Subject: Long-range inspection drone, about 60 a year

Hello,

We inspect pipelines and power lines, and build our own aircraft for our crews. We need a hybrid VTOL fixed-wing drone: it rises and lands upright on electric rotors, then cruises on a wing with a petrol engine. Our sites have no runway, and our present multicopters are home again after half an hour.

Take-off mass is 80 kg at most. It must carry 20 kg of payload for 2.5 hours at 95 km/h or faster, with four minutes of hover in each flight. We also want room for 18 litres of petrol, if possible with the full payload on board. The payload must stay put at 3.8 g. One dead lift motor must not bring the aircraft down.

Our sensor pods are up to 450 mm long and 280 mm high. They hang under the belly on M5 cross pins, in two rows 120 mm apart, with four pins to a row at 100 mm pitch. Our field chargers serve 44 V lithium packs.

Ready to fly, it may be 5.3 m wide and 3 m long. For the road it must come apart so that nothing is longer than 1.9 m. It lands on level grass or gravel, sometimes at 3 g. It stands in full summer sun, flies in drizzle and will have petrol spilled on it. The ground crew needs one switch on the outside that stops everything.

We would build about sixty a year. We are a sheet-metal and plastics shop. We cannot laminate fibre, and at this number we will not pay for hard moulds. Cost matters: this is a middle-priced working aircraft, and crews will break parts and want to replace them singly.

Regards,
Head of flight workshop

The designer's answer:

**1. What 80 kg asks of the lift and the wing**

Weight is 785 N. At 3.8 g the wing lifts 3.0 kN. A level 3 g landing puts 590 N on each of four legs. With 20 kg of payload and a 20-litre tank (15 kg), 45 kg remain for the empty aircraft. That is the mass budget.

**2. Fixed lift rotors in coaxial pairs**

- Tilting rotors would save motors, but put a loaded pivot and a drive in every lift path.
- Four single rotors lose a whole corner with one dead motor.
- Eight rotors side by side need four 813 mm discs along each boom, 3.25 m, which is over the length limit.

So four coaxial pairs stand at x = ±735 and y = ±724 mm. Each pair lifts 196 N on a 0.52 m² disc. Ideal power is 2.4 kW a pair; at 70% efficiency all four need 14 kW, or about 315 A at 44 V. At an assumed 3,600 rpm a motor gives 4.6 N m. It is rated at 5 and peaks at 8.

With one motor dead, its partner can reach about 170 N. At that limit the opposite corner matches it and the other two pairs carry 222 N each, but the partner would have nothing left for steering. So the autopilot rests one rotor at the opposite corner as well, and holds the other six at 131 N each.

Rotor size is bounded by the nose propeller, whose disc clears the 813 mm rotors by about 80 mm in plan. Rotors of 1,016 mm would strike it.

**3. A wing that flies well below cruising speed**

Area is about 1.8 m². At a lift coefficient of 1.3 it stalls at 84 km/h. A 1.2 m² wing would stall at 103 km/h. We plan to cruise at 105 km/h.

The outer panels plug on at y = 757 mm. Each has 31% of the area, so 925 N acts 0.70 m out and bends the joint with 650 N m. The 40 × 2 mm joiner sees about 340 MPa at its lock-screw hole. Aluminium 7075-T6 yields at about 500 and bears that; 6061 would yield at 275. Fatigue at the hole is to be tested. The centre spar is 45 × 2.3 mm. A 460 mm doubler inside its middle holds it to about 400 MPa, before relief from the weight of wing and booms.

**4. Smooth skins without laminating**

Formed polycarbonate needs only a simple tool, which suits sixty a year. A 0.4 mm skin alone would ripple. Bonded to 4 mm of rigid foam (modulus about 90 MPa), it is as stiff as 2 mm of solid sheet at two fifths of the weight, glue included. Two foam webs split the wing into narrow panels, and plywood ribs lead the load into the spars. Polycarbonate crazes in petrol, so the paint is a fuel-proof polyurethane, inside the tub as well.

**5. Booms that come apart, and the tail they carry**

A one-piece boom with its tail tube would be 2.25 m long, so each is parted into a middle boom and two arms. The middle is bent from 0.8 mm aluminium, 118 × 60 mm, where depth gives stiffness. Each arm slides in with 0.1 mm of play a side, and eight shoulder bolts in reamed holes lock it. Two rotors at their limit, 340 N at 344 mm, load the worst bolt with about 300 N. With the tail's load we estimate 600 N: 190 MPa in bearing on the arm's side plate.

The two booms carry an inverted-V tail, 37° steep. Two panels do the work of a tailplane and two fins, and tie the boom ends together. Each side has two ruddervators with a servo each, so one failed servo leaves the other working. An aileron needs at most 1.8 N m at an assumed top speed of 140 km/h (0.058 m² × 926 Pa × 33 mm); its servo is rated at 3.

**6. One keel takes every heavy load**

A formed tub cannot carry engine, wing and gear. A hat-shaped keel of 1 mm aluminium does, and the 0.9 mm tub is bonded round it. Three floor beams, 10 mm square, take the payload rails and the tank. With full payload and a full tank together at 3.8 g, a beam sees about 130 MPa at its tapped holes if all three share evenly. Stiff supports would put 64% of the payload on the middle one: about 200 MPa, where 6061-T6 yields at 275.

The gear is two bent hoops of 25 × 1.5 mm 7075 tube. At 3 g, 590 N at 270 mm gives 260 MPa. If only one side touches down, 590 N on a leg presses the near gear clamp with 1.7 kN. With 3 mm over the tube it would yield at half of that, so it has 6 mm and sees about 130 MPa. There are 320 mm under the payload rails.

**7. Keeping petrol and high current apart**

The tank lies in its own drained bay between two solid bulkheads, with a battery beyond each. It breathes overboard through a float valve near each end, so on a slope the upper one stays in air. Fuel hoses run outside the keel on the right, but pass an open window in it some 70 mm from the right lift contactor, and enter it again in the nose bay, some 115 mm ahead of both contactors. A cover on that window and a wall in the nose bay, or sealed contactors, must be settled before release; the model has none of these yet. Rear battery leads cross the tank in conduits.

Each 16 Ah pack has its own plug, fuse and contactor, and either pack can feed all rotors for a landing. Two packs give 32 Ah × 0.8 / 315 A = 4.9 minutes of hover. Boom leads have slack, so a plug can be drawn 60 mm out of the boom before it is joined.

**8. Bought parts**

- Eight 120 rpm/V motors, controllers and carbon rotors
- A 9 kW two-stroke boxer engine with starter, silencers and propeller
- Seven servos, two 12-cell packs, autopilot, radio and antennas
- Fuel valves, connectors and fasteners

**How the pieces are made**

- Skins, tub, hatch, rear deck and arm shells: vacuum-formed with draft, then trimmed or drilled.
- Foam and plywood: laser-cut flat; foam liners are then bent warm.
- Keel, middle booms, arm rails and brackets: laser-cut and bent, so walls stay constant.
- Spars, skids and gear hoops: drawn tube, sawn or bent.
- Tank: 3 mm HDPE sheet, bent warm round its long edges, then welded to flat ends and a turned neck.
- Saddles, mounts, nut blocks and gear clamps: milled; round fittings turned.
- Tips, pods, fairings and servo frames: nylon powder printing, which needs no tool for double curves.

**Order of assembly**

1. Fit nut blocks and firewall to the keel; bond it into the tub.
2. Clamp on gear and skids; fit battery bays, tank, packs and power deck.
3. Mount the engine on its isolators.
4. Thread ribs on the spars, lay the leads, and close the lined skins.
5. Bolt the centre wing to the keel, then the middle booms to the wing.
6. Plug in the arms; slide on the tail and outer panels, joining each plug first.
7. Fit rotors, propeller and hatch.

For service, the hatch opens with three thumb screws, and motors, arms and panels are replaced singly.

**Check against the brief**

- 80 kg with full payload and 18 litres: **missed**. Empty mass is about 53 kg with cables, 8 over budget. The full payload leaves 7 kg of fuel; a full tank leaves 12 kg of payload. To carry both, 6.5 kg must come off the empty aircraft. Is 7 kg of fuel with the full payload enough for you?
- 2.5 hours at 95 km/h: to be tested. At an assumed lift-to-drag ratio of 8 and a propeller efficiency of 65%, 105 km/h takes about 4.4 kW. At 0.5 kg/kWh that is 2.2 kg an hour, so 5.5 of the 7 kg.
- 18 litres of room: met, 20.
- Four minutes of hover: 4.9 estimated, to be tested.
- One dead lift motor: to be tested. To leave its partner some thrust for steering, the autopilot holds this corner at 131 N, the opposite one at 131 N on the rotor that turns against the partner, so that their torques cancel, and the other two at 262 N (786 N in all). That takes 6.1 N m a motor, over the rated 5, so the aircraft must land at once.
- Payload at 3.8 g: floor beams pass, at 200 of 275 MPa; the whole path is to be tested.
- 3 g level landing: to be tested. Touching down on one side is the weak case: the gear clamps are sized for 590 N a leg on one side alone, and a drop onto one skid must prove it.
- Span and length: met, 4.80 and 2.78 m, measured over the turning front rotors.
- Nothing over 1.9 m: met. The centre wing is longest, 1.87 m with its joiners left in; the fuselage is 1.70 m with the propeller off. Rigging the arms takes 32 bolts.
- Pod pins, length and height: met, with 544 mm between the gear clamps and 40 mm left under a 280 mm pod, or about 25 as the legs flex at 3 g.
- 44 V packs: met for both lift packs. The 22 V backup pack doesn't suit your chargers, so the engine's power unit must be specified to charge it. One pack alone in hover gives 315 A, over its fuse's 300, so it is for landing only; the fuse's time curve must show that it lasts, or a larger one is needed.
- Sun, drizzle and petrol: to be tested. The lift motors are open to the air, as are their controllers behind the arms' vents; both must be ordered sealed against water.
- One stop switch: **missed**. The one on the right flank stops rotors and engine; it cuts lift power, ignition, fuel and starter. The control surfaces' servos stay live. The front right rotors turn 0.2 m from the switch, so it is not safe to reach while they run. It must move to a wing tip, 2.40 − 1.13 = 1.27 m outside the rotors' discs, and cut the servos too. Three things have to be worked out: its seat, as it reaches 30 mm deep and the tip is only 35 mm thick; its lead's way past the aileron servo; and a circuit in which a loose wing plug cannot stop a flight, yet keeps rotors and engine from being started. The model below doesn't have this yet, and it is not released until the switch is settled.
- No laminating: met. No hard moulds: met. A rotomoulded tank would need one; welded from sheet it weighs 1.4 kg, about 0.5 more, and the seams of each tank are tested for leaks at 0.05 bar, where its vents relieve.
- Parts replaced singly: met for motors, arms and wing panels, but not for the skins and ribs bonded into a panel, nor for the tub, which is bonded to the keel. Are a whole panel and a bare fuselage small enough spares for you?
- Cost: not costed. Prices of bought parts and hours for printing, milling and bonding sixty a year are still to be added up.

design.py (build123d, millimetres) builds the pieces and their assembly, and ends with product, the parts list, where each made piece names the folder of its shop programs. Part 1 of 6:

FILE: design.py
"""Hybrid VTOL fixed-wing drone of 80 kg: eight lift rotors on two booms, a piston engine in the nose, an inverted-V tail.

x is forward, y toward the left wing, z up; x = 0 lies midway between the rotor stations.
"""

import functools
import math

from build123d import *


RIGHT, LEFT = SIDES = (-1, 1)
BOND = 0.15  # glue line
SEAM = 0.08  # a formed skin ends so far short of its parting plane
CLEAR = {3: 3.4, 4: 4.5, 5: 5.5, 6: 6.6, 8: 9}  # clearance holes, by thread
PITCH = {3: 0.5, 4: 0.7, 5: 0.8, 6: 1, 8: 1.25, 12: 1}
CLINCH_HOLE = {3: 4.2, 4: 5.4}
INSERT_LENGTH = {3: 4, 4: 6}
TAPPING_PILOT = 2.3
PANEL_THREAD, PANEL_HOLE = 12, 12.5  # M12 x 1 studs of antennas, switch, filter and drain
PRINT_WALL = 1.2

# Wing; in its own frame x = 0 is the root's leading edge and z = 0 the chord plane
WING_X, WING_Z = 168, 597
SKIN, WING_SKIN, EDGE_GAP = 0.8, 0.4, 0.12  # of ailerons and servo covers; of wing and tail; half the glue line in a trailing edge
WING_FOIL = (0.145, 0.03, WING_SKIN)  # thickness and camber over the chord
ROOT_CHORD, TIP_CHORD, SWEEP = 460, 240, 40
CENTRE_HALF, PANEL_SPAN, DIHEDRAL = 756, 1570, 2
EDGE = SKIN + EDGE_GAP  # half of a control surface's trailing edge
# The wing's skins are bonded all over to liners of rigid PMI foam, 75 kg/m3, which holds no chlorine and may be cut by laser.
# Two foam webs part them into narrow panels, and a bead of epoxy joins the liners' rear edges.
# They stay smooth up to 5 g and down to -1.5 g, or 40 K warmer than the spars
LINER, LINER_RUN = {1: 4, -1: 3}, (0.07, 0.94)  # upper and lower; their edges as shares of the chord
FOAM_WEB, FOAM_WEB_XS, FOAM_WEB_RIBS = 3, (-202, -293), (5, 3)  # in a panel they end on these ribs
NOSE_STRIP, NOSE_LAP = 0.4, 16  # a strip laps both skins behind each leading edge
SPAR_X, REAR_SPAR_X, SPAR_Z = -147, -313, 9.5
SPAR_TUBE, INNER_SPAR_TUBE, OUTER_SPAR_TUBE, REAR_TUBE = (45, 2.3), (40, 1.2), (25, 1.4), (20, 1.8)  # diameter and wall
TIP_SPAR_TUBE, TIP_SPAR_RUN, SPAR_DOUBLER = (22, 0.8), (1315, 1552), 460  # the doubler is a tube bonded inside the centre spar's middle
JOINER_TUBE, DOWEL_TUBE, JOINER_BEND = (40, 2), (16, 1.5), 600
JOINER_REACH, DOWEL_REACH = 180, 70  # to each side of the joint
SLEEVE_LENGTH, REAR_SLEEVE_LENGTH, INNER_SPAR_RUN, OUTER_SPAR_RUN = 385, 200, (265, 785), (650, 1375)
REDUCER_WIDTH, REDUCER_STATIONS = 12, (655, 770)
JOINER_NUT = (JOINER_TUBE[0] - 2 * JOINER_TUBE[1] - 0.2, 19, 10)  # diameter, bore and width
LOCK_INSIDE, LOCK_OUTSIDE, LOCK_ACCESS = 16, 24, 16  # joiner screws, from the joint, and the plugged holes above them
JOINT_COVER = (70, 24, 1)  # a rubber strap over each joint of the wing, held by the plugs of both its holes
RIB = 2
CENTRE_RIB_STATIONS = (-754, -550, -350, -175, 0, 175, 350, 550, 754)
PANEL_RIB_STATIONS = (2, 190, 375, 592, 770, 960, 1170, 1360, 1549)
SHORT_RIBS = (4, 5, 6, 7)  # these end at the rear web
RIB_TAB, RIB_TAIL, RIB_RIM = 10, 25, 7
RIB_RUN, RIB_CROWN, RIB_SLOT = (NOSE_LAP + 1, 42), 24, RIB + 1  # a lined rib ends so far from both edges, and reaches the skins through slots until so far behind the spar
SLOTTED_RIBS, NOTCHED_RIB = (1, 2, 3, 4), 7  # in a panel; the last stands in the upper liner's notch
LEAD_X, LEAD_HOLE = -222, 14  # way of the servo lead through the ribs
POWER_SLOT = (-74, 66, 22)  # middle, length and height of the ribs' slot for the lift cables
TIP_ROWS = ((0, 0, 240, 0.145, 0), (28, 3, 230, 0.138, 0.5), (50, 18, 207, 0.115, 3), (65, 55, 162, 0.085, 7), (75, 135, 70, 0.06, 13))  # y, setback, chord, thickness, rise
TIP_POCKET = ((49, 92, 8.5, (55, 9)), (64, 115, 11, (42, 4.5)))  # it carries the tip's hollow further out: y, distance behind, height and half axes
SPIGOT = 14
PITOT_X, PITOT_DROP, PITOT_LENGTH, PITOT_D = -184, 80, 115, 8
STATIC_BACK, STATIC_BORE, STATIC_Y = 40, 1, 2.4  # flush static holes in both flanks of each probe, far from all slipstreams
PITOT_Y = PANEL_RIB_STATIONS[3] + RIB / 2 + 8.1
PITOT_LEAD_Y = PITOT_Y + 4

# Control surfaces; in a hinge's frame y is the hinge line and x points forward
FLAP_CHORD, FLAP_NOSE, SHROUD = 66, 10, 6
AILERON_Y, AILERON_SPAN, HINGE_Z = 1070, 880, 5.4
AILERON_SWEEP = math.degrees(math.atan((ROOT_CHORD - TIP_CHORD - SWEEP) / PANEL_SPAN))
AILERON_DROOP = math.degrees(math.asin(HINGE_Z / FLAP_CHORD))
AILERON_TUBE, AILERON_TUBE_X, AILERON_RIB_STATIONS = (8, 1), -17, (-436, -220, 220, 436)
AILERON_TRAVEL, RUDDERVATOR_TRAVEL = 20, 25
HINGE_ROD, HINGE_BORE, LUG, NOTCH = 3, 3.3, 5, 6
AILERON_ROD_RUN, AILERON_LOCK_Y, TAIL_LOCK_Y = (-450, 548), 516, 38  # the rods and their set screws
ROD_LOCK_Z, ROD_GRIP = -HINGE_ROD / 2 - 6, (7, 10)  # head of a set screw; recess for pliers at the rod's end
AILERON_BAY = AILERON_SPAN / 2 + LUG + 2
WEB_X, WING_WEB_HALF = 16, 474
SERVO_X, SERVO_ARM, LINK = 72, 25, 2
SERVO_BODY, SERVO_Y = (40, 36, 20), 6  # standard 40 x 20 case
SERVO_SCREWS = [(x, y) for x in (38, 86) for y in (16, 32)]
COVER_X, COVER_SIZE = 62, (72, 96)
COVER_SCREWS = [(x, y) for x in (-30, 30) for y in (-42, 42)]
FRAME_LOW, FRAME_HIGH, FRAME_END, CHEEK_Y, CHEEK = -2, 4, 98, 49.5, 2.5

# Tail
TAIL_X, TAIL_CHORD, TAIL_FOIL, TAIL_ANGLE = -1280, 320, (0.13, 0, WING_SKIN), 37
TAIL_SPAN, POD_STUB, BRIDGE_HALF, BRIDGE_BEND = 704, 52, 75, 45
TAIL_HINGE_X = FLAP_CHORD - TAIL_CHORD
TAIL_SPAR_TUBE, TAIL_SPAR_X, TAIL_SPAR_REACH, TAIL_LEAD_X = (20, 1), -96, 28, -135
TAIL_RIB_STATIONS, TAIL_WEB_HALF = (-200, -70, 70, 200), 334
# The tail is lined with the wing's foam. Its skins bear a strain of 0.4%, where 40 K of sunshine and the limit air load give 0.33% together
TAIL_LINER, TAIL_LINER_RUN, TAIL_FOAM_WEB_X = 3, (0.07, 0.73), -116
RUDDERVATOR_SPAN, HORN_Y = 348, 270
TAIL_TUBE, TAIL_TUBE_END = (35, 1), -88
POD_D, POD_FRONT, POD_BACK, POD_FLAT = 48, 22, -355, 23
COLLAR_LENGTH, COLLAR_CONE = 160, 72
LATCH_SCREWS, LATCH_X = 86, 8
JOINT_PLATE_XS, JOINT_SCREWS, PLATE_WIDTH, PLATE = (-45, -170), 32, 14, 2
BRIDGE_DOWEL_XS, BRIDGE_DOWEL = (-80, -205), (6, 30)
BRIDGE_WINDOWS = ((-22, 16), (-107, 28), (-141, 28), (-229, 14))  # in the wall between its halves
TAIL_ROD_PAST = (POD_STUB + 20, 25)  # into pod and bridge

# Booms and arms; in an arm's frame the motors' axis is z and x points to the pod's nose
BOOM_Y, BOOM_Z, BOOM_H, BOOM_W, BOOM_R, BOOM_SHEET = 724, 496, 118, 60, 11, 0.8
BOOM_STRAP = (36, 0.5)  # width and sheet of the straps that are bonded inside both seams
BOOM_CEILING = BOOM_H / 2 - BOOM_SHEET - BOOM_STRAP[1]
ROTOR_X, ARM_SEAM = 735, -305
BOOM_HALF = ROTOR_X + ARM_SEAM - 0.5
BOOM_TOP = BOOM_Z + BOOM_H / 2
DOUBLER_RUN, DOUBLER_H, DOUBLER = (-41, 232), 94, 0.4
BOOM_CABLE_SLOT = (99, 72, 26)  # middle, length and width; the pylon's foot guards its edge
SHELL, SHELL_HALF, SHELL_DRAFT = 0.8, 60.5, 3
MOTOR_NOTCH_Z, MOTOR_NOTCH = 76.5, (100, 30, 5.5)
CROWN_X, CROWN_TOP, CROWN_R, CROWN_BLEND, NOSE_R = 5, 86, 182, 40, (46, 64)
NOSE_HOLE = 35.6
SIDE_PLATE, ARM_ROOT = 1, -395
# An arm slides into the boom between two bonded doublers, and eight shoulder bolts in reamed holes lock it at two stations.
# At the controllers' limit, with the tail's load as well, a bolt takes 600 N: 190 MPa in bearing on the side plate and 95 MPa on the boom
MOUTH_DOUBLER, MOUTH_SIZE, MOUTH_WINDOW, SPIGOT_PLAY = 0.8, (94, 94), (56, 60), (0.1, 0.2)  # the play is at each side, and above and below
LOCK_SCREW_XS, LOCK_HOLE, LOCK_SHOULDER = (-313, -375), 4, (3.96, 2.5)  # the second station's heads are painted grey
CORE_HALF = BOOM_W / 2 - BOOM_SHEET - MOUTH_DOUBLER - SPIGOT_PLAY[0] - SIDE_PLATE
ARM_W = 2 * (CORE_HALF + SIDE_PLATE + SHELL)
SCREW_Z, RAIL_SCREW_XS, BRACKET_SCREW_XS = 43, (-297, -258, -195, -133, -109), (-38, 45, 90)
ARM_LOCKS = [(x, u * SCREW_Z) for x in LOCK_SCREW_XS for u in (1, -1)]
ESC_SCREW = (-80, 31)
ARM_SCREWS = [(x, u * z) for u in (1, -1) for x, z in [*((x, SCREW_Z) for x in RAIL_SCREW_XS + BRACKET_SCREW_XS), ESC_SCREW]]
# The shell only fairs the arm: six shoulder screws hold it without squeezing it, and the other heads pass through it onto the side plate
SHELL_SCREWS = [(x, z) for x, z in ARM_SCREWS if x in (RAIL_SCREW_XS[1], ESC_SCREW[0], BRACKET_SCREW_XS[1])]
CORE_SCREWS = [at for at in ARM_SCREWS if at not in SHELL_SCREWS]
SHOULDER_HOLE, HEAD_HOLE = 4.5, 6.5
VENT_X, VENT_Z, VENT, VENT_SLOT = 2, 31, (66, 18), (30, 7)
VENT_SCREWS = [(VENT_X + x, u * VENT_Z) for u in (1, -1) for x in (-24, 24)]
RAIL_TOP, RAIL_LEG, RAIL_SHEET, RAIL_BEND, RAIL_END = BOOM_CEILING - SPIGOT_PLAY[1], 20, 1, 10, -100
BRACKET_TOP, BRACKET_LOW, BRACKET_SHEET, BRACKET_BEND = 74, 38, 2, 3
BULKHEAD, SOCKET_BULKHEAD, BULKHEAD_H, BULKHEAD_TAB, BULKHEAD_BORE = 5, 2, 48, 12, 35.4
SOCKET_X, TUBE_X, LAMP_X = -385, 50, 112  # the side plates' slots for the tabs of bulkheads and tail socket
# A tail tube is bonded all along a socket, and a cross bolt holds it as well. The socket's flanks are bonded to the side plates, and its tabs stand in them
TAIL_SOCKET, TAIL_SOCKET_RUN = (39, 38, 10), (TUBE_X - BULKHEAD / 2, LAMP_X + BULKHEAD / 2)  # diameter, height across its flats and fillet
TAIL_SOCKET_BORE, TAIL_BOLT_X, TAIL_BOLT_HOLE = TAIL_TUBE[0] + 0.2, (TUBE_X + LAMP_X) / 2, 4.2
TAIL_TUBE_START = TUBE_X - BULKHEAD
TAIL_TUBE_LENGTH = -TAIL_X - TAIL_TUBE_END - ROTOR_X - TAIL_TUBE_START
SOCKET_BODY, SOCKET_NOSE, ARM_PLUG = (34, 24, 24), (32, 14, 10), (40, 18, 36)  # width, height and length; the flat plug passes ribs, pylon and the boom's slot
ESC_RUN, ESC_LOW, ESC_TOP = (-88, 42), 15, 37.5
FRAME_LENGTH, FRAME_SHEET, FRAME_BEND = 76, 3, 7.5
FRAME_SCREW_X, TIE_XS = 26, (-61, 47)  # the screws in a boom's sides: from a frame's middle, and those of the cable ties' mounts
SADDLE_BOLT, SADDLE_FOOT, SADDLE_THICK, SADDLE_RING, SADDLE_THREAD = 30, (76, 24), 14, 4.5, 15
MOUNT_THICK, MOUNT_FOOT, MOUNT_Y, MOUNT_BOLT = 15, 14, 124, 14  # wing mounts; the bolt lies so far beyond the spar
PYLON_RUN, PYLON_W = (-235, 141), 38
FAIRING_WALL, PYLON_WEB_XS, PYLON_FLANGE, SEAT = 2, (-95, -30, 66), 9, (16, 24)

# Lift motors and rotors
MOTOR_D, MOTOR_H, MOTOR_PILOT, MOTOR_PCD = 87, 64, 16, 40
HUB_D, HUB_H, HUB_PILOT, HUB_PCD, CLAMP_D, CLAMP = 40, 11, 10, 23, 36, 3
MOTOR_BEARING_ZS = (3, 43)
PHASE_X, PHASE_YS = -15, (-5, 0, 5)
ROTOR_BLADE = ((16, 30, 9, 0, 0), (46, 33, 7, 5, 0), (80, 56, 6.5, 20, 0), (120, 72, 6, 19, 0), (170, 68, 5.5, 14, 0), (240, 55, 4.5, 10, 0),
               (320, 40, 3.5, 8, -1), (380, 27, 2.5, 7, -2), (398, 20, 2, 6, -4), (406.5, 10, 1.5, 6, -11))  # radius, chord, thickness, angle, rise
ROTOR_ANGLES = (40, 34, 20, 12, 9, 13, -18, 0)
ROTOR_HANDS = (1, -1, -1, 1, -1, 1, 1, -1)  # 1 turns anticlockwise seen from above

# Fuselage
RIM, BELLY, HULL_HALF, HULL_LEAN, TUB = 560, 332, 150, 3, 0.9
NOSE_X, HULL_FRONT, HULL_REAR, HULL_END = 716, 400, -415, -620
FLOOR = BELLY + TUB
SHIM_Z = FLOOR - 1  # gear clamps and payload rails bear on shims that pass through the tub
HATCH_WALL, HATCH_FRONT, DOME_SINK, NOSE_WALL = 1, 660, 15, 2.5
NOSE_RIB_X, NOSE_RIB = 680, (5, 12)  # width and depth
NOSE_SEAM_X = NOSE_RIB_X + 2  # the second seam across the nose
HATCH_EDGE = ((48, 0), (62, 30), (100, 62), (146, 98), (169, 125), (172, 160))  # its rear edge round the wing, in plan
HATCH_SCREW_X, HATCH_SCREW_Z, HATCH_NOSE_SCREW_X = 245, 574, 648
RIM_SEAL, WING_SEAL, SEAL_SQUEEZE = 3, 8, 0.27  # sponge cords under the edges of hatch and rear deck
DECK_FRONT, DECK_WALL, DECK_LEAN, DECK_POST = -205, 1.1, 25, 25
CONE_ROWS, CONE_WALL = ((0, 1), (25, 0.8), (48, 0.5), (60, 0.22)), 1.4  # length and scale of the tail cone's sections
KEEL, KEEL_HALF, KEEL_BEND, FLANGE_BEND, KEEL_TAB = 1, 112, 21, 2, (365, 545, 24)
KEEL_FLOOR = FLOOR + KEEL
KEEL_REAR, KEEL_TONGUE = -385, 32  # a tongue of the floor carries the rear antenna, behind the rear pack
KEEL_WINDOWS, KEEL_WINDOW_D, KEEL_WINDOW_Z, KEEL_SLOT = (-170, 0, 170, 440, 615), 140, 448, 56  # the slot is beside the rear pack
FIREWALL, FIREWALL_SCREWS = 2, [(s * 98, z) for s in SIDES for z in (380, 455, 530)]
NUT_BLOCK, NUT_BLOCK_Z = (20, 14), 550  # width and height
MAIN_NUT, REAR_NUT = (92, (-41, -28, 28, 41), 5, 13), (36, (-13, 13), 4, 11)  # a nut block's length, and the places, size and thread depth of its screws
FLOOR_BEAM, BEAM_HORN, BEAM_LEG = 10, 28, 3  # section, and height and width of its ends
# The tank is shut: it is filled through the valve in the belly. It lies between two solid bulkheads, in a bay of its own that is drained.
# It breathes overboard through a float valve near each end: on a slope the lower one shuts on the fuel, and the upper one stands in the air.
# Each has a relief that opens at 0.05 bar, so an overfilled or warmed tank spills overboard through the vents' hoses
TANK_X, TANK, TANK_R, TANK_WALL, TANK_MAT, NECK = -8.5, (544, 214, 197), 25, 3, 3, (-235, 36, 10)  # the neck lets the clunk in
TANK_TOP = KEEL_FLOOR + FLOOR_BEAM + TANK_MAT + TANK[2]
TANK_PORTS, BUSH_FLANGE = {"fill": (160, -64), "front vent": (180, 0), "rear vent": (-200, 0), "feed": (TANK_X, -25), "level": (TANK_X, 30)}, 1.5
HOSE_Z, HOSE_HOLE, HOSE_PORTS = 550, 9, ("fill", "front vent", "rear vent", "feed")  # the hoses leave the keel at once, through its right side
PACK_XS, PACK, PACK_PLAY, PLY, GUIDE_PLY, PLY_TOP = (318, -335), (78, 141, 196), 4, 4, 3, 535  # the play on each side is taken up by foam
PACK_Z = TANK_TOP - PACK[2]
FRAME_X, GUIDE_Y = ((size + wall) / 2 + PACK_PLAY for size, wall in zip(PACK, (PLY, GUIDE_PLY)))
PACK_STRAP_X, PACK_STRAP = 10, (20, 1.2)
BAR_XS, BAR, BAR_SCREW_Y, PAD, PAD_BLOCK = (-110, 110), (20, 264, 4), 122, (20, 80, 10), 9  # the tank's hold-downs; their pads are squeezed 29%
CONDUIT, CONDUIT_RUN, CONDUIT_Y = (13, 1.2), (-235, 185), 55  # over the tank each lead of the rear pack runs in a conduit, clipped to both hold-downs
CLIP_BAND, CLIP_EAR = (10, 1), 12
CONDUIT_Z = RIM + BAR[2] + CLIP_BAND[1] + CONDUIT[0] / 2
DRAIN_HOLE, KEEL_HOLE, KEEL_HOLE_XS, KEEL_DRAIN_XS = 6, (150, 78), (-147, -53, 53, 147), (-340, 345, 500, 690)  # every bay of the hull is open at its floor
RAIL_Y, PAYLOAD_RAIL, PAYLOAD_SCREW_XS = 60, (440, 20, 12, 2), (-200, 0, 200)
ANTENNAS, GNSS_X = ((-402, 33), (451, 0)), -433
PAYLOAD_SOCKET_X = 395
DRAIN_Y, DRAIN_X, NIPPLE_XS = -72, 622, (590, 673)
SWITCH_X, SWITCH_Z, SWITCH_HOLE = 537, 534, 30
POWER_UNIT, RADIO, RANGEFINDER, BACKUP = ((440, 54), (120, 64, 34)), ((425, -52), (90, 56, 22)), ((535, -20), (40, 28, 22)), ((625, 45), (105, 35, 44))  # place and size
IGNITION_Z, IGNITION = 505, (76, 44, 24)
GROMMET_Y, GROMMET_Z, GROMMET_HOLE, FILTER_Z = 72, 500, 22, 352

# Power deck under the hatch
TRAY_RUN, TRAY_HALF, TRAY = (372, 638), 126, 3
TRAY_TOP = RIM + TRAY
TRAY_SCREWS = [(x, s * 120) for x in (385, 615) for s in SIDES]
# The plus busbar, the arms' fuses and the current sensors stand above the deck, under a hood; the minus busbar and the contactors hang under it
BUS, MINUS_X, PLUS_X = (14, 5), 400, 460  # section and places
PLUS_YS, MINUS_YS, PACK_MINUS_Y, BUS_SCREW_YS = (112, 86), (96.5, 85.5), 72, (-55, 0, 55)  # terminals of a front and a rear arm, and of a pack
MINUS_SPLAY, MINUS_ASIDE, SENSE_Y = 15, 8, -12  # the minus lugs are turned outward, and their leads run so far aside; the board's sense lead
CONTACTOR_Y, CONTACTOR, POST, POST_X = 45, (60, 40, 44), 14, 430  # a pack's lead comes to the post at POST_X, and the busbar lies on the other
POST_H, RISER = TRAY + 2, 20  # the posts stand 2 proud, so that no joint clamps the deck; a copper riser leads a pack's current through its sensor
POST_TOP = RIM + POST_H
CURRENT_SENSOR, SENSOR_EARS = (30, 15, 17), 50  # diameter, bore and height; pitch of its screws
PACK_FUSE, ARM_FUSE, ESC_FUSE = (22, 22), (20, 20), (13, 24)  # diameter and height
HOOD_RUN, HOOD_HALF, HOOD_H, HOOD_WALL, HOOD_SCREWS = (400, 474), 124, 38, 1, [(480, y) for y in (-95, 95)]
BREAKER_AT = (600, 92)
BOARD_X, BOARD, BOARD_Y, BOARD_SPACER = 533, (70, 192, 1.6), -6, 8
BOARD_HOLES = [(s * x, k * y) for x, y in ((30, 85), (17, 28)) for s in SIDES for k in (-1, 1)]
HARNESS_X, HARNESS_YS, COIL_SLOT = -28, {"front": 75, "rear": 60, "wing": 44, "contactor": 30, "monitor": 15}, (485, 8, 70)
INLET_X, INLET_YS = 18, {"supply": 69, "backup": 51}
OUTLET_X, OUTLET_YS = 29, {"starter": 45, "monitor": 33, "autopilot": 7.5, "radio": -17, "payload": -29, "throttle": -41, "ignition": -52, "stop": -66.5}
CABLE_SLOT = (582, 16, 152)
PILOT_X, PILOT, PILOT_PLATE, DAMPER = 616, (40, 84, 28), (44, 118, 2), 8
DAMPERS = [(x, y) for x in (-13, 13) for y in (-51, 51)]
SECOND_GNSS = (612, -88)

# Landing gear
HOOP_X, TRACK_HALF, HOOP_TUBE, HOOP_BEND = 300, 350, (25, 1.5), 230
SKID_TUBE, SKID_RUN, SKID_Z, SKID_NOSE = (18, 1), (-372, 392), 12, 5
TEE_D, TEE_H, TEE_SPIGOT, TEE_SCREW_Z = 28, 28, 30, 42
GEAR_CLAMP, GEAR_CLAMP_Y, GEAR_BOLT = (56, 16, 18), 72, 21  # 6 over the tube, for a landing on one side
GEAR_PLATE = (64, 172, 5)
HOOP_Z = SHIM_Z - GEAR_CLAMP[2] - 0.5

# Engine; in its own frame x = 0 is the mounting face and the crank lies on x
CRANK_Z, MOUNT_SQUARE, STANDOFF, STANDOFF_THREAD, ISOLATOR = 412, 96, (22, 34), 15.5, (25, 20)
ENGINE_X = NOSE_X + STANDOFF[1] + ISOLATOR[1]
BACKPLATE, CYLINDER_X, SILENCER_Y, PORT_Z = 5, 80, 68, 48
SILENCER, SILENCER_SCREWS, SILENCER_SEAMS = (64, 64, 104), (-20, 20), (8, 70)
THROTTLE_Z, THROTTLE_TRAVEL = -54, 75
PROP_X, PROP_HUB, PROP_PILOT, PROP_PCD, PROP_WASHER, PROP_ANGLE = 206, (48, 24), 10, 30, 6, 52
PROP_BLADE = ((21, 32, 18, 6, 0), (50, 40, 17, 26, 0), (85, 52, 12, 32, 0), (130, 54, 9, 24, 0), (190, 45, 6.5, 17, 0), (250, 31, 4, 13, 0), (290, 18, 2.5, 11, 0), (305, 7, 1.5, 11, 0))

BOTTOM = (Align.CENTER, Align.CENTER, Align.MIN)
TOP = (Align.CENTER, Align.CENTER, Align.MAX)
UP, DOWN, FORE, AFT, PORT, STARBOARD = (0, 0, 1), (0, 0, -1), (1, 0, 0), (-1, 0, 0), (0, 1, 0), (0, -1, 0)


# ---------------------------------------------------------------- helpers

def sin(angle):
    return math.sin(math.radians(angle))


def cos(angle):
    return math.cos(math.radians(angle))


def tan(angle):
    return math.tan(math.radians(angle))


def seat(at, axis):
    """A place whose z points along axis."""
    return Plane(origin=at, z_dir=axis).location


def across(y):
    """The side-view plane at y: it draws in x and z, and its normal points to -y."""
    return Plane.XZ.offset(-y)


def slab(xs, ys, zs, mode=Mode.ADD):
    """A block between two values on each axis, as a feature of the part being built."""
    (x0, x1), (y0, y1), (z0, z1) = sorted(xs), sorted(ys), sorted(zs)
    add(Solid.make_box(x1 - x0, y1 - y0, z1 - z0, Plane((x0, y0, z0))), mode=mode)


def rod(d, start, axis, length, mode=Mode.ADD):
    """A cylinder from start along axis, as a feature of the part being built."""
    add(Solid.make_cylinder(d / 2, length, Plane(origin=start, z_dir=axis)), mode=mode)


def bore(d, start, axis, length):
    rod(d, start, axis, length, Mode.SUBTRACT)


def both(half):
    return -half, half


def closed(*edges):
    """A face from open edges in order, joined by straight lines."""
    links = [Edge.make_line(a @ 1, b @ 0) for a, b in zip(edges, edges[1:] + edges[:1]) if (a @ 1 - b @ 0).length > 1e-6]
    return Face(Wire([*edges, *links]))


def spline(points):
    return Edge.make_spline([Vector(p) for p in points], parameters=list(range(len(points))))


def channel(width, leg, sheet, radius):
    """Section of a bent channel: its back lies on y = 0 and its legs hang down."""
    with BuildSketch() as section:
        with Locations((0, -leg - radius)):
            RectangleRounded(width, 2 * (leg + radius), radius + sheet)
            RectangleRounded(width - 2 * sheet, 2 * (leg + radius - sheet), radius, mode=Mode.SUBTRACT)
        with Locations((0, -leg / 2)):
            Rectangle(width, leg, mode=Mode.INTERSECT)
    return section.sketch


# ---------------------------------------------------------------- aerofoils

def foil_z(chord, behind, side, foil):
    """Height of the upper (side 1) or lower (-1) face at a distance behind the leading edge."""
    thick, camber, skin = foil
    s = behind / chord
    half = 5 * thick * (0.2969 * math.sqrt(s) - 0.126 * s - 0.3516 * s**2 + 0.2843 * s**3 - 0.1036 * s**4)  # NACA four-digit
    mean = camber * ((0.8 * s - s**2) / 0.16 if s < 0.4 else (0.2 + 0.8 * s - s**2) / 0.36)
    return chord * (mean + side * half) + side * (skin + EDGE_GAP) * s


def foil_slope(chord, behind, side, foil):
    return side * (foil_z(chord, behind + 0.001, side, foil) - foil_z(chord, behind, side, foil)) / 0.001


def inner_z(chord, behind, side, foil, inset):
    """Height of a face that lies inset inside the upper or the lower one."""
    return foil_z(chord, behind, side, foil) - side * inset * math.hypot(1, foil_slope(chord, behind, side, foil))


def inner_point(chord, behind, side, foil, inset):
    """A point of the upper or the lower face, moved inward square to it."""
    slope = foil_slope(chord, behind, side, foil)
    norm = math.hypot(1, slope)
    return -behind - inset * slope / norm, foil_z(chord, behind, side, foil) - side * inset / norm


def foil_points(chord, side, foil, inset=0, upto=None):
    """One face from the leading edge back, moved inward by inset."""
    count, upto = 20, upto or chord
    between = [inner_point(chord, upto * (1 - cos(90 * k / count)), side, foil, inset) for k in range(1, count)]
    return [(-inset, 0), *between, (-upto, inner_z(chord, upto, side, foil, inset))]


def liner_size(side, foil):
    """Thickness of a liner of the wing or the tail, and its edges as shares of the chord."""
    return (LINER[side], LINER_RUN) if foil == WING_FOIL else (TAIL_LINER, TAIL_LINER_RUN)


def lining(side, foil=WING_FOIL):
    """Depth of a skin and its liner, with their glue lines."""
    return WING_SKIN + liner_size(side, foil)[0] + 2 * BOND


def wing_run(chord, side, inset, start, end, foil=WING_FOIL):
    """A stretch of the wing's or the tail's section, moved inward by inset."""
    steps = [(k / 16) ** 1.5 for k in range(17)]
    return Edge.make_spline([Vector(inner_point(chord, start + (end - start) * step, side, foil, inset)) for step in steps], parameters=steps)


def foil_face(chord, foil, inset=0, upto=None):
    return closed(spline(foil_points(chord, 1, foil, inset, upto)[::-1] + foil_points(chord, -1, foil, inset, upto)[1:]))


def skin_face(chord, side, foil, upto=None):
    return closed(spline(foil_points(chord, side, foil, 0, upto)), spline(foil_points(chord, side, foil, foil[2], upto)[::-1]))


def panel_chord(y):
    return ROOT_CHORD + (TIP_CHORD - ROOT_CHORD) * y / PANEL_SPAN


def panel_nose(y):
    return -SWEEP * y / PANEL_SPAN


def panel_z(x, y, side):
    return foil_z(panel_chord(y), panel_nose(y) - x, side, WING_FOIL)


def hinge_x(y, ahead=0):
    """x of the aileron's hinge line, or of a line ahead of it, at a panel's y."""
    return panel_nose(y) - panel_chord(y) + (FLAP_CHORD + ahead) / cos(AILERON_SWEEP)


def aileron_hinge(hand=LEFT):
    return Pos(hinge_x(AILERON_Y), hand * AILERON_Y, HINGE_Z) * Rot(0, 0, -hand * AILERON_SWEEP)


def wing_face(x, y, side):
    """Height of the wing's face over a point of the aileron hinge's frame."""
    point = (aileron_hinge() * Pos(x, y, 0)).position
    return panel_z(point.X, point.Y, side) - HINGE_Z


def tail_face(x, y, side):
    return foil_z(TAIL_CHORD, -TAIL_HINGE_X - x, side, TAIL_FOIL)


def cover_place(face):
    """The servo cover's inner face, in a hinge's frame: the cover lies flush in the lower skin."""
    rear, middle, front = (face(COVER_X + k * COVER_SIZE[0] / 2, 0, -1) for k in (-1, 0, 1))
    return Pos(COVER_X, 0, (rear + 2 * middle + front) / 4 + SKIN) * Rot(0, math.degrees(math.atan((rear - front) / COVER_SIZE[0])), 0)


def flap_face(inset=0, upto=FLAP_CHORD):
    """Section of a control surface about its hinge: a round nose and two flat faces."""
    nose = FLAP_NOSE - inset
    lean = math.degrees(math.asin(FLAP_NOSE / math.hypot(FLAP_CHORD, EDGE)) - math.atan(EDGE / FLAP_CHORD))
    x, z, tail = -nose * sin(lean), nose * cos(lean), (nose - upto * sin(lean)) / cos(lean)
    return closed(Edge.make_three_point_arc((x, z), (nose, 0), (x, -z)), Edge.make_line((-upto, -tail), (-upto, tail)))


# ---------------------------------------------------------------- fuselage lines

def hull(x):
    """Half width at the rim, depth and corner radius of the tub."""
    nose = (max(x - HULL_FRONT, 0) / (NOSE_X - HULL_FRONT)) ** 2
    tail = (max(HULL_REAR - x, 0) / (HULL_REAR - HULL_END)) ** 2
    return HULL_HALF - 20 * nose - 80 * tail, RIM - BELLY - 120 * tail, 45 - 15 * nose - 10 * tail


def deck(x):
    return hull(x)[0], DECK_POST + DECK_WALL, 16


def dome(x):
    """Half width and height of the hatch."""
    return hull(x)[0], 92 - (5 * ((200 - x) / 160) ** 2 if x < 200 else 64 * ((x - 200) / (NOSE_X - 200)) ** 3)


def moved_in(line, x, inset):
    """A line's half width and depth at x, moved inward square to the skin."""
    return [v - inset * math.hypot(1, (w - v) / 0.01) for v, w in zip(line(x)[:2], line(x + 0.01))]


def trough(line, x, inset=0, past=0):
    """Edges of the tub's or the rear deck's section, from rim to rim."""
    way, lean = (-1, HULL_LEAN) if line is hull else (1, DECK_LEAN)
    half, depth = moved_in(line, x, inset)
    half, radius = half - inset * (1 / cos(lean) - 1), line(x)[2] - inset
    y, z = half - (depth - radius) * tan(lean) - radius / cos(lean), depth - radius
    flank = [(half + past * tan(lean), -past), *((y + radius * cos(a), z + radius * sin(a)) for a in (lean, 45 + lean / 2, 90))]
    p = [Vector(x, s * u, RIM + way * v) for s, points in ((1, flank), (-1, flank[::-1])) for u, v in points]
    return [Edge.make_line(*p[0:2]), Edge.make_three_point_arc(*p[1:4]), Edge.make_line(*p[3:5]), Edge.make_three_point_arc(*p[4:7]), Edge.make_line(*p[6:8])]


def trough_body(line, stations, inset=0, past=0):
    """The solid under the rim (tub) or above it (deck), lofted from station to station."""
    with BuildPart() as body:
        for a, b in zip(stations, stations[1:]):
            steps = 1 if line(a) == line(b) else 4
            loft([closed(*trough(line, a + (b - a) * k / steps, inset, past)) for k in range(steps + 1)])
    return body.part


def dome_axes(x, inset=0):
    """Semi-axes of the hatch's section, an ellipse whose centre lies under the rim to give it draft."""
    half, height = dome(x)
    inner_half, inner_height = moved_in(dome, x, inset)
    return half / math.sqrt(1 - (DOME_SINK / (height + DOME_SINK)) ** 2) - half + inner_half, inner_height + DOME_SINK


def dome_arch(x, inset=0, past=0):
    a, b = dome_axes(x, inset)
    start = math.degrees(math.asin((DOME_SINK - past) / b))
    return spline([(x, a * cos(t), RIM - DOME_SINK + b * sin(t)) for t in (start + (90 - start) * k / 12 for k in range(25))])


def dome_body(back, front, inset=0, past=0):
    steps = max(round((front - back) / 45), 3)
    return Solid.make_loft([closed(dome_arch(back + (front - back) * k / steps, inset, past)).outer_wire() for k in range(steps + 1)])


def hatch_screw(hand):
    """Seat of a side screw on the hatch."""
    a, b = dome_axes(HATCH_SCREW_X)
    t = math.degrees(math.asin((HATCH_SCREW_Z - RIM + DOME_SINK) / b))
    return seat((HATCH_SCREW_X, hand * a * cos(t), HATCH_SCREW_Z), (0, hand * b * cos(t), a * sin(t)))


def hatch_nose_screw():
    x = HATCH_NOSE_SCREW_X
    return seat((x, 0, RIM + dome(x)[1]), (dome(x - 0.5)[1] - dome(x + 0.5)[1], 0, 1))


def switch_seat():
    half, taper = hull(SWITCH_X)[0] - (RIM - SWITCH_Z) * tan(HULL_LEAN), hull(SWITCH_X - 0.5)[0] - hull(SWITCH_X + 0.5)[0]
    return seat((SWITCH_X, -half, SWITCH_Z), (taper, -1, -tan(HULL_LEAN)))


def stud_spots(unit):
    """The two studs that hold a box by its ears."""
    (x, y), (length, _, _) = unit
    return [(x + k * (length / 2 + 6), y) for k in (-1, 1)]


BACKUP_STUDS = [(BACKUP[0][0], BACKUP[0][1] + k * (BACKUP[1][1] / 2 + 11)) for k in (-1, 1)]
STUDS = [*stud_spots(POWER_UNIT), *stud_spots(RADIO), *stud_spots(RANGEFINDER), *BACKUP_STUDS]
GEAR_BOLTS = [(k * HOOP_X + j * GEAR_BOLT, s * GEAR_CLAMP_Y) for k in (1, -1) for s in SIDES for j in (-1, 1)]
PAYLOAD_SCREWS = [(x, s * RAIL_Y) for s in SIDES for x in PAYLOAD_SCREW_XS]
BELLY_STUDS = [*ANTENNAS, (PAYLOAD_SOCKET_X, 0)]
# Holes through keel and tub: place, diameter in the keel, and in the tub, which is clamped by no bolt and touched by no fuel fitting
BELLY_HOLES = [*((at, CLEAR[5], 10.5) for at in GEAR_BOLTS + PAYLOAD_SCREWS), *((at, PANEL_HOLE, PANEL_HOLE) for at in BELLY_STUDS), ((DRAIN_X, DRAIN_Y), PANEL_HOLE, 17),
               *(((x, DRAIN_Y), CLEAR[6], 11) for x in NIPPLE_XS), (RANGEFINDER[0], 21, 21), *(((x, 0), DRAIN_HOLE + 2, DRAIN_HOLE) for x in KEEL_DRAIN_XS)]
TUB_DRAINS = [*((x, 0) for x in (KEEL_REAR - 8, *KEEL_HOLE_XS)), *((x, s * (KEEL_HALF - 14)) for x in (-240, 240, HULL_FRONT) for s in SIDES)]  # behind the keel, under the tank and beside the keel
MAIN_X, REAR_X, SPAR_HEIGHT = WING_X + SPAR_X, WING_X + REAR_SPAR_X, WING_Z + SPAR_Z
WING_BOLT_XS = (MAIN_X + SPAR_TUBE[0] / 2 + MOUNT_BOLT, REAR_X - REAR_TUBE[0] / 2 - MOUNT_BOLT)
WING_BOLTS = [(x, s * MOUNT_Y) for x in WING_BOLT_XS for s in SIDES]
BAR_SCREWS, DECK_SCREWS = ([(x, s * BAR_SCREW_Y) for x in xs for s in SIDES] for xs in (BAR_XS, PACK_XS[1:]))
ENGINE_BOLTS = [(s * MOUNT_SQUARE / 2, k * MOUNT_SQUARE / 2) for s in SIDES for k in (-1, 1)]
BRIDGE_LEG = (BOOM_Y - BRIDGE_HALF) / cos(TAIL_ANGLE) - POD_STUB - TAIL_SPAN
BRIDGE_Z = BOOM_Z + (BOOM_Y - BRIDGE_HALF) * tan(TAIL_ANGLE)


# ---------------------------------------------------------------- arm pod lines

def pod_outline(y, edge, nose, start, wall):
    """Side outline of an arm at y: a straight boom, a blend, two crowns and a round nose; edge is how far it lies inside the rim's."""
    draft = min(y, ARM_W / 2 - BOOM_R) * tan(SHELL_DRAFT)
    half, crown_in = SHELL_HALF - draft - edge - wall * (1 - edge / BOOM_R), draft + 1.35 * edge + wall * (1 - edge / BOOM_R)
    crown, nose = CROWN_R - crown_in, nose - crown_in
    middle = Vector(CROWN_X, CROWN_TOP - CROWN_R)
    blend = Vector(CROWN_X - math.sqrt((crown + CROWN_BLEND) ** 2 - (half + CROWN_BLEND - middle.Y) ** 2), half + CROWN_BLEND)
    tip = Vector(CROWN_X + math.sqrt((crown - nose) ** 2 - middle.Y**2), 0)
    a, b, c = Vector(blend.X, half), middle + (blend - middle).normalized() * crown, middle + (tip - middle).normalized() * crown
    upper = [Vector(start, half), a, blend + (a + b - blend * 2).normalized() * CROWN_BLEND, b, middle + Vector(0, crown), c]
    p = [Vector(q.X, y, q.Y) for q in (*upper, tip + Vector(nose, 0), *(Vector(q.X, -q.Y) for q in upper[::-1]))]
    return closed(Edge.make_line(*p[0:2]), *(Edge.make_three_point_arc(*p[k:k + 3]) for k in range(1, 10, 2)), Edge.make_line(*p[11:13]))


def pod_body(wall=0, start=ARM_SEAM, past=0):
    """The left half of an arm, or with wall the room inside it."""
    shoulder = ARM_W / 2 - BOOM_R
    rows = [(shoulder * k / 5 - past * (1 - k / 5), 0) for k in range(6)]
    rows += [(shoulder + (BOOM_R - wall) * sin(a) / sin(84), BOOM_R * (1 - cos(a))) for a in (17, 34, 51, 68, 84)]
    nose = lambda y: NOSE_R[0] + (NOSE_R[1] - NOSE_R[0]) * (max(y, 0) / (ARM_W / 2 - wall)) ** 2
    return Solid.make_loft([pod_outline(y, edge, nose(y), start, wall).outer_wire() for y, edge in rows])


# ---------------------------------------------------------------- wing

def make_tube(size, length):
    """A cut tube along y, from y = 0."""
    with BuildPart() as tube:
        with BuildSketch(Plane.XZ):
            Circle(size[0] / 2)
            Circle(size[0] / 2 - size[1], mode=Mode.SUBTRACT)
        extrude(amount=-length)
    return tube.part


CENTRE_LOCK_YS = both(CENTRE_HALF + 1 - LOCK_INSIDE)
WING_BOLT_HOLES = [(x - WING_X, y) for x, y in WING_BOLTS]
CENTRE_TOP_HOLES = [*WING_BOLT_HOLES, *((SPAR_X, y) for y in CENTRE_LOCK_YS)]
CENTRE_WINDOWS = [((-132, 0), (212, 270)),  # over the fuselage: cables and main mounts
                  *(((REAR_SPAR_X - 10, s * MOUNT_Y), (60, 26)) for s in SIDES),
                  *(((-114.5, s * BOOM_Y), (147, 26)) for s in SIDES),  # over the booms: saddles and cables
                  *(((REAR_SPAR_X, s * BOOM_Y), (82, 20)) for s in SIDES)]
WINDOW_R = 4


def parting(side):
    return Plane(origin=(0, 0, side * SEAM), z_dir=(0, 0, side))


def centre_openings(side):
    with BuildSketch() as openings:
        if side > 0:
            with Locations(*CENTRE_TOP_HOLES):
                Circle(LOCK_ACCESS / 2)
        else:
            for at, size in CENTRE_WINDOWS:
                with Locations(at):
                    RectangleRounded(*size, WINDOW_R)
    return openings.sketch


def make_centre_skin(side):
    with BuildPart() as skin:
        extrude(across(-CENTRE_HALF) * skin_face(ROOT_CHORD, side, WING_FOIL), 2 * CENTRE_HALF, dir=PORT)
        split(bisect_by=parting(side))
        extrude(centre_openings(side), side * 60, mode=Mode.SUBTRACT)
    return skin.part


def servo_window(place):
    with BuildSketch() as window:
        with Locations(place * Pos(COVER_X, 0)):
            RectangleRounded(COVER_SIZE[0] + 1.4, COVER_SIZE[1] + 1.4, WINDOW_R)
    return window.sketch


def aileron_plan(hand=LEFT):
    return Pos(0, 0, -HINGE_Z) * aileron_hinge(hand)


def aileron_bay(hand=LEFT):
    with BuildSketch() as bay:
        with Locations(aileron_plan(hand) * Pos(SHROUD - 50, 0)):
            RectangleRounded(100, 2 * AILERON_BAY, WINDOW_R)
    return bay.sketch


def panel_hole(side, hand):
    """Place and diameter of the hole over the joiner's screw, or of the one for the pitot probe."""
    return ((SPAR_X, hand * (LOCK_OUTSIDE - 1)), LOCK_ACCESS) if side > 0 else ((PITOT_X, hand * PITOT_Y), PITOT_D + 1)


def panel_openings(side, hand):
    at, d = panel_hole(side, hand)
    with BuildSketch() as openings:
        with Locations(at):
            Circle(d / 2)
        if side < 0:
            add(servo_window(aileron_plan(hand)))
    return openings.sketch


def make_panel_skin(side, hand):
    with BuildPart() as skin:
        loft([across(hand * y) * Pos(panel_nose(y), 0) * skin_face(panel_chord(y), side, WING_FOIL) for y in (0, PANEL_SPAN - BOND)], ruled=True)
        split(bisect_by=parting(side))
        extrude(aileron_bay(hand), 60, both=True, mode=Mode.SUBTRACT)
        extrude(panel_openings(side, hand), side * 60, mode=Mode.SUBTRACT)
    return skin.part


CENTRE_LINED = CENTRE_RIB_STATIONS[-1] - RIB / 2 - 0.5  # liners, webs and strips lie between the end ribs
PANEL_LINED = (PANEL_RIB_STATIONS[0] + RIB / 2 + 0.5, PANEL_RIB_STATIONS[-1] - RIB / 2 - 0.5)
TIP_NOTCH = (1340, (0.36, 0.48))  # the upper liner's notch over the tip spar: its start, and its edges as shares of the chord


def liner_sheet(side, ends, foil=WING_FOIL):
    """A liner without its openings; ends gives y, leading edge and chord of both its ends."""
    def section(y, nose, chord):
        outer, inner = (wing_run(chord, side, WING_SKIN + BOND + depth, *(share * chord for share in run), foil) for depth in (0, thickness))
        return across(y) * Pos(nose, 0) * closed(outer, inner.reversed())

    thickness, run = liner_size(side, foil)
    with BuildPart() as sheet:
        loft([section(*end) for end in ends], ruled=True)
    return sheet.part


def rib_slots(ys):
    with BuildSketch() as slots:
        with Locations(*((0, y) for y in ys)):
            Rectangle(2 * (RIB_CROWN + 1 - SPAR_X), RIB_SLOT)
    return slots.sketch


CENTRE_LINER_ENDS = [(y, 0, ROOT_CHORD) for y in both(CENTRE_LINED)]
PANEL_LINER_ENDS = {hand: [(hand * y, panel_nose(y), panel_chord(y)) for y in PANEL_LINED] for hand in SIDES}


def centre_liner_sheet(side):
    """The lower one is notched from its edges round the skin's windows."""
    with BuildSketch() as notches:
        add(rib_slots(CENTRE_RIB_STATIONS[1:-1]))
        for (x, y), (length, width) in CENTRE_WINDOWS if side < 0 else ():
            fore, out = (ROOT_CHORD if x > LEAD_X else 0 if abs(y) == BOOM_Y else -ROOT_CHORD), math.copysign(BOOM_W, y) * (abs(y) == BOOM_Y)
            with Locations((x + fore / 2, y + out / 2)):
                RectangleRounded(length + abs(fore), width + abs(out), WINDOW_R)
    with BuildPart() as sheet:
        add(liner_sheet(side, CENTRE_LINER_ENDS))
        extrude(notches.sketch, 60, both=True, mode=Mode.SUBTRACT)
    return sheet.part


def make_centre_liner(side):
    with BuildPart() as liner:
        add(centre_liner_sheet(side))
        for at in CENTRE_TOP_HOLES if side > 0 else ():
            bore(LOCK_ACCESS, (*at, 0), UP, 60)
    return liner.part


def panel_liner_sheet(side, hand):
    """It ends before the aileron's web, with an edge that is square to it; the lower one leaves the servo's frame free."""
    chord, behind = panel_chord(AILERON_Y), panel_nose(AILERON_Y) - hinge_x(AILERON_Y, WEB_X + RIB)
    square, height = Vector(side * foil_slope(chord, behind, side, WING_FOIL), 0, 1), inner_z(chord, behind, side, WING_FOIL, lining(side) / 2)
    with BuildSketch(Plane(Vector(0, 0, height) - square * 40)) as bay:
        with Locations(aileron_plan(hand) * Pos(WEB_X + RIB + 1 - 100, hand * 40)):
            RectangleRounded(200, 2 * (WING_WEB_HALF + 43), WINDOW_R)
    with BuildSketch() as notches:
        add(rib_slots([hand * PANEL_RIB_STATIONS[k] for k in SLOTTED_RIBS]))
        if side > 0:
            start, (front, rear) = TIP_NOTCH
            corners = [(panel_nose(y) - share * panel_chord(y), hand * y) for y, share in ((start, front), (PANEL_SPAN, front), (PANEL_SPAN, rear), (start, rear))]
            Polygon(*corners[::hand], align=None)
        else:
            with Locations(aileron_plan(hand)):
                RectangleRounded(2 * (FRAME_END + WINDOW_R), 2 * (CHEEK_Y + CHEEK), WINDOW_R)
    with BuildPart() as sheet:
        add(liner_sheet(side, PANEL_LINER_ENDS[hand]))
        extrude(bay.sketch, 80, dir=square, mode=Mode.SUBTRACT)
        extrude(notches.sketch, 60, both=True, mode=Mode.SUBTRACT)
    return sheet.part


def make_panel_liner(side, hand):
    at, d = panel_hole(side, hand)
    with BuildPart() as liner:
        add(panel_liner_sheet(side, hand))
        bore(d, (*at, 0), (0, 0, side), 60)
    return liner.part


def nose_body(chords, foil, length, depth=0, past=0):
    """The room in a leading edge that lies along y, under the skin's glue line; chords gives the chord at its two ends."""
    def section(y):
        chord = chords[0] + (chords[1] - chords[0]) * y / length
        return across(y) * foil_face(chord, foil, foil[2] + BOND + depth, 0.12 * chord)

    with BuildPart() as body:
        loft([section(y) for y in (-past, length + past)], ruled=True)
    return body.part


def make_nose_strip(chords, foil, length):
    with BuildPart() as strip:
        add(nose_body(chords, foil, length))
        add(nose_body(chords, foil, length, NOSE_STRIP, 1), mode=Mode.SUBTRACT)
        split(bisect_by=Plane.YZ.offset(-NOSE_LAP))
    return strip.part


CENTRE_STRIP = ((ROOT_CHORD, ROOT_CHORD), WING_FOIL, 2 * CENTRE_LINED)
PANEL_STRIPS = {hand: ([panel_chord(y) for y in PANEL_LINED[::hand]], WING_FOIL, PANEL_LINED[1] - PANEL_LINED[0] - 1) for hand in SIDES}
TAIL_LINED = TAIL_SPAN / 2 - SPIGOT - 0.5

TAIL_STRIP = ((TAIL_CHORD, TAIL_CHORD), TAIL_FOIL, 2 * TAIL_LINED)


def make_foam_web(height, ys, ribs, lead_y=None, level=SPAR_Z):
    """It stands between the liners and is halved into the ribs at level; height gives a liner's inner face over y."""
    with BuildPart() as web:
        with BuildSketch(Plane.YZ):
            stations = [ys[0] + (ys[1] - ys[0]) * k / 4 for k in range(5)]
            Polygon(*((y, height(y, side)) for side in (-1, 1) for y in stations[::-side]), align=None)
            with Locations(*((y, level) for y in ribs)):
                Rectangle(RIB + 0.2, 60, align=(Align.CENTER, Align.MAX), mode=Mode.SUBTRACT)
            if lead_y:
                with Locations((lead_y, level)):
                    Circle(4, mode=Mode.SUBTRACT)
        extrude(amount=FOAM_WEB / 2, both=True)
    return web.part


def web_height(chord, behind, side, foil=WING_FOIL):
    return side * min(side * inner_z(chord, behind + edge, side, foil, lining(side, foil)) for edge in both(FOAM_WEB / 2))


def make_centre_web(k):
    return make_foam_web(lambda y, side: web_height(ROOT_CHORD, -FOAM_WEB_XS[k], side), both(CENTRE_LINED), CENTRE_RIB_STATIONS[1:-1])


def make_panel_web(k):
    last = FOAM_WEB_RIBS[k]
    return make_foam_web(lambda y, side: web_height(panel_chord(y), panel_nose(y) - FOAM_WEB_XS[k], side), (PANEL_LINED[0], PANEL_RIB_STATIONS[last] - RIB / 2 - BOND),
                         PANEL_RIB_STATIONS[1:last], PITOT_LEAD_Y if k == 0 else None)


def lightening(chord, foil, nose, behind):
    """Centre and diameter of a round hole that leaves a rim on a rib."""
    top, low = (foil_z(chord, behind, side, foil) for side in (1, -1))
    return (nose - behind, round((top + low) / 2)), round(top - low - 2 * (RIB_RIM + lining(-1, foil)))


def rib_face(chord, nose, end, web_xs=None, crown=None):
    """An end rib fills the skins. One with web_xs fills the liners and has a slot for each foam web; between the corners of crown it reaches the skins."""
    with BuildSketch() as outline:
        if web_xs is None or crown:
            add(Pos(nose, 0) * foil_face(chord, WING_FOIL, WING_SKIN + BOND, nose - end))
        if crown:
            with Locations(crown[0]):
                Rectangle(crown[1][0] - crown[0][0], crown[1][1] - crown[0][1], align=Align.MIN, mode=Mode.INTERSECT)
        if web_xs is not None:
            upper, lower = (wing_run(chord, side, lining(side), RIB_RUN[0] / 2, min(nose - end, chord - RIB_RUN[1])) for side in (1, -1))
            add(Pos(nose, 0) * closed(upper, lower.reversed()))
            with Locations((nose - RIB_RUN[0], 0)):
                Rectangle(ROOT_CHORD, ROOT_CHORD, align=(Align.MIN, Align.CENTER), mode=Mode.SUBTRACT)
            for x in web_xs:
                with Locations((x, SPAR_Z - 0.1)):
                    Rectangle(FOAM_WEB + 0.2, 60, align=(Align.CENTER, Align.MIN), mode=Mode.SUBTRACT)
    return outline.sketch


FULL_CROWN, TIP_CROWN = ((SPAR_X - RIB_CROWN, -60), (0, 60)), ((SPAR_X - 14, SPAR_Z), (SPAR_X + 14, 60))


def make_centre_rib(lined=True):
    with BuildPart() as rib:
        with BuildSketch(Plane.XZ):
            add(rib_face(ROOT_CHORD, 0, RIB_TAIL - ROOT_CHORD, *((FOAM_WEB_XS, FULL_CROWN) if lined else ())))
            holes = [((SPAR_X, SPAR_Z), SPAR_TUBE[0] + 2 * BOND), ((REAR_SPAR_X, SPAR_Z), REAR_TUBE[0] + 2 * BOND), ((LEAD_X, SPAR_Z), LEAD_HOLE + 2 * BOND)]
            for at, d in holes + [lightening(ROOT_CHORD, WING_FOIL, 0, behind) for behind in (260, 345)]:
                with Locations(at):
                    Circle(d / 2, mode=Mode.SUBTRACT)
            with Locations((POWER_SLOT[0], SPAR_Z)):
                SlotOverall(*POWER_SLOT[1:], mode=Mode.SUBTRACT)
        extrude(amount=RIB / 2, both=True)
    return rib.part


def make_panel_rib(k):
    y = PANEL_RIB_STATIONS[k]
    chord, nose = panel_chord(y + RIB / 2), panel_nose(y + RIB / 2)
    end = hinge_x(y + RIB / 2, WEB_X + RIB) if k in SHORT_RIBS else nose - chord + RIB_TAIL
    holes = [lightening(chord, WING_FOIL, nose, chord * s) for s in ((0.11, 0.215) if k < 5 else (0.14, 0.25))]
    for size, (start, stop), x in ((SPAR_TUBE, (0, SLEEVE_LENGTH), SPAR_X), (INNER_SPAR_TUBE, (SLEEVE_LENGTH, INNER_SPAR_RUN[1]), SPAR_X),
                                   (OUTER_SPAR_TUBE, (INNER_SPAR_RUN[1], OUTER_SPAR_RUN[1]), SPAR_X), (TIP_SPAR_TUBE, (OUTER_SPAR_RUN[1], TIP_SPAR_RUN[1]), SPAR_X),
                                   (REAR_TUBE, (0, REAR_SLEEVE_LENGTH), REAR_SPAR_X)):
        if start < y < stop:
            holes.append(((x, SPAR_Z), size[0] + 2 * BOND))
    if y < AILERON_Y:
        holes.append(((LEAD_X, SPAR_Z), LEAD_HOLE if k else 24))
    if y < SLEEVE_LENGTH:
        holes.append(lightening(chord, WING_FOIL, nose, nose + 262))
    if y > OUTER_SPAR_RUN[1]:
        holes.append(((hinge_x(y), HINGE_Z), HINGE_ROD + 2))
    web_xs = [x for x, last in zip(FOAM_WEB_XS, FOAM_WEB_RIBS) if k < last] if PANEL_LINED[0] < y < PANEL_LINED[1] else None
    with BuildPart() as rib:
        with BuildSketch(Plane.XZ):
            add(rib_face(chord, nose, end, web_xs, FULL_CROWN if k in SLOTTED_RIBS else TIP_CROWN if k == NOTCHED_RIB else None))
            if k in SHORT_RIBS:
                with Locations((end, HINGE_Z)):
                    Rectangle(2 * RIB, RIB_TAB)
            for at, d in holes:
                with Locations(at):
                    Circle(d / 2, mode=Mode.SUBTRACT)
        extrude(amount=RIB / 2, both=True)
    return rib.part


def make_web(face, skin, half, slots, slot_width):
    """The rear web before a control surface; the ribs' tabs stand in its slots."""
    stations = [half * (k / 4 - 1) for k in range(9)]
    with BuildPart() as web:
        with BuildSketch(Plane.YZ):
            Polygon(*((y, face(WEB_X, y, side) - side * (skin + BOND)) for side in (-1, 1) for y in stations[::-side]), align=None)
            with Locations(*((y, 0) for y in slots)):
                Rectangle(slot_width, RIB_TAB + 0.2, mode=Mode.SUBTRACT)
        extrude(amount=RIB / 2, both=True)
    return web.part


def make_wing_web():
    slots = [(PANEL_RIB_STATIONS[k] - AILERON_Y + (WEB_X + RIB / 2) * sin(AILERON_SWEEP)) / cos(AILERON_SWEEP) for k in SHORT_RIBS]
    return make_web(wing_face, WING_SKIN, WING_WEB_HALF, slots, RIB + 0.4)


def make_locked_tube(size, length, lock_ys):
    """A spar tube with a hole on top for each joiner screw."""
    with BuildPart() as tube:
        add(make_tube(size, length))
        for y in lock_ys:
            bore(CLEAR[5], (0, y, 0), UP, size[0])
    return tube.part


def make_centre_spar():
    return make_locked_tube(SPAR_TUBE, 2 * CENTRE_HALF, [CENTRE_HALF + y for y in CENTRE_LOCK_YS])


def make_spar_sleeve():
    return make_locked_tube(SPAR_TUBE, SLEEVE_LENGTH, [LOCK_OUTSIDE - 1])


def make_kinked_tube(size, reach):
    """A tube along y, bent up by the dihedral at y = 0."""
    with BuildPart() as tube:
        with BuildLine() as path:
            FilletPolyline((0, -reach, 0), (0, 0, 0), (0, reach * cos(DIHEDRAL), reach * sin(DIHEDRAL)), radius=JOINER_BEND)
        with BuildSketch(across(-reach)):
            Circle(size[0] / 2)
            Circle(size[0] / 2 - size[1], mode=Mode.SUBTRACT)
        sweep(path=path.wire())
    return tube.part


JOINER_LOCKS = [Pos(0, -LOCK_INSIDE, 0), Rot(DIHEDRAL, 0, 0) * Pos(0, LOCK_OUTSIDE, 0)]


def make_joiner():
    with BuildPart() as joiner:
        add(make_kinked_tube(JOINER_TUBE, JOINER_REACH))
        with Locations(*JOINER_LOCKS):
            Cylinder(CLEAR[5] / 2, JOINER_TUBE[0], align=BOTTOM, mode=Mode.SUBTRACT)
    return joiner.part


def make_joiner_nut():
    """A ring bonded in the joiner, tapped across for a lock screw."""
    d, hole, width = JOINER_NUT
    with BuildPart() as ring:
        Cylinder(d / 2, width)
        Hole(hole / 2)
        chamfer(ring.edges().filter_by(GeomType.CIRCLE).group_by(Axis.Z)[-1], 0.5)
        bore(5, (0, 0, 0), PORT, d)
    return ring.part


REDUCER_OUTSIDE, REDUCER_BORE = INNER_SPAR_TUBE[0] - 2 * INNER_SPAR_TUBE[1] - 0.2, OUTER_SPAR_TUBE[0] + 0.2


def make_joint_cover():
    with BuildPart() as cover:
        with BuildSketch():
            SlotOverall(*JOINT_COVER[:2])
            with GridLocations(LOCK_INSIDE + LOCK_OUTSIDE - 1, 0, 2, 1):
                Circle(LOCK_ACCESS / 2 + 0.5, mode=Mode.SUBTRACT)
        extrude(amount=JOINT_COVER[2])
    return cover.part


def make_spar_reducer():
    with BuildPart() as ring:
        Cylinder(REDUCER_OUTSIDE / 2, REDUCER_WIDTH, align=BOTTOM)
        Hole(REDUCER_BORE / 2)
        chamfer(ring.edges().filter_by(GeomType.CIRCLE).group_by(Axis.Z)[-1], 0.5)
    return ring.part


SADDLE_CHAMFER = 0.5
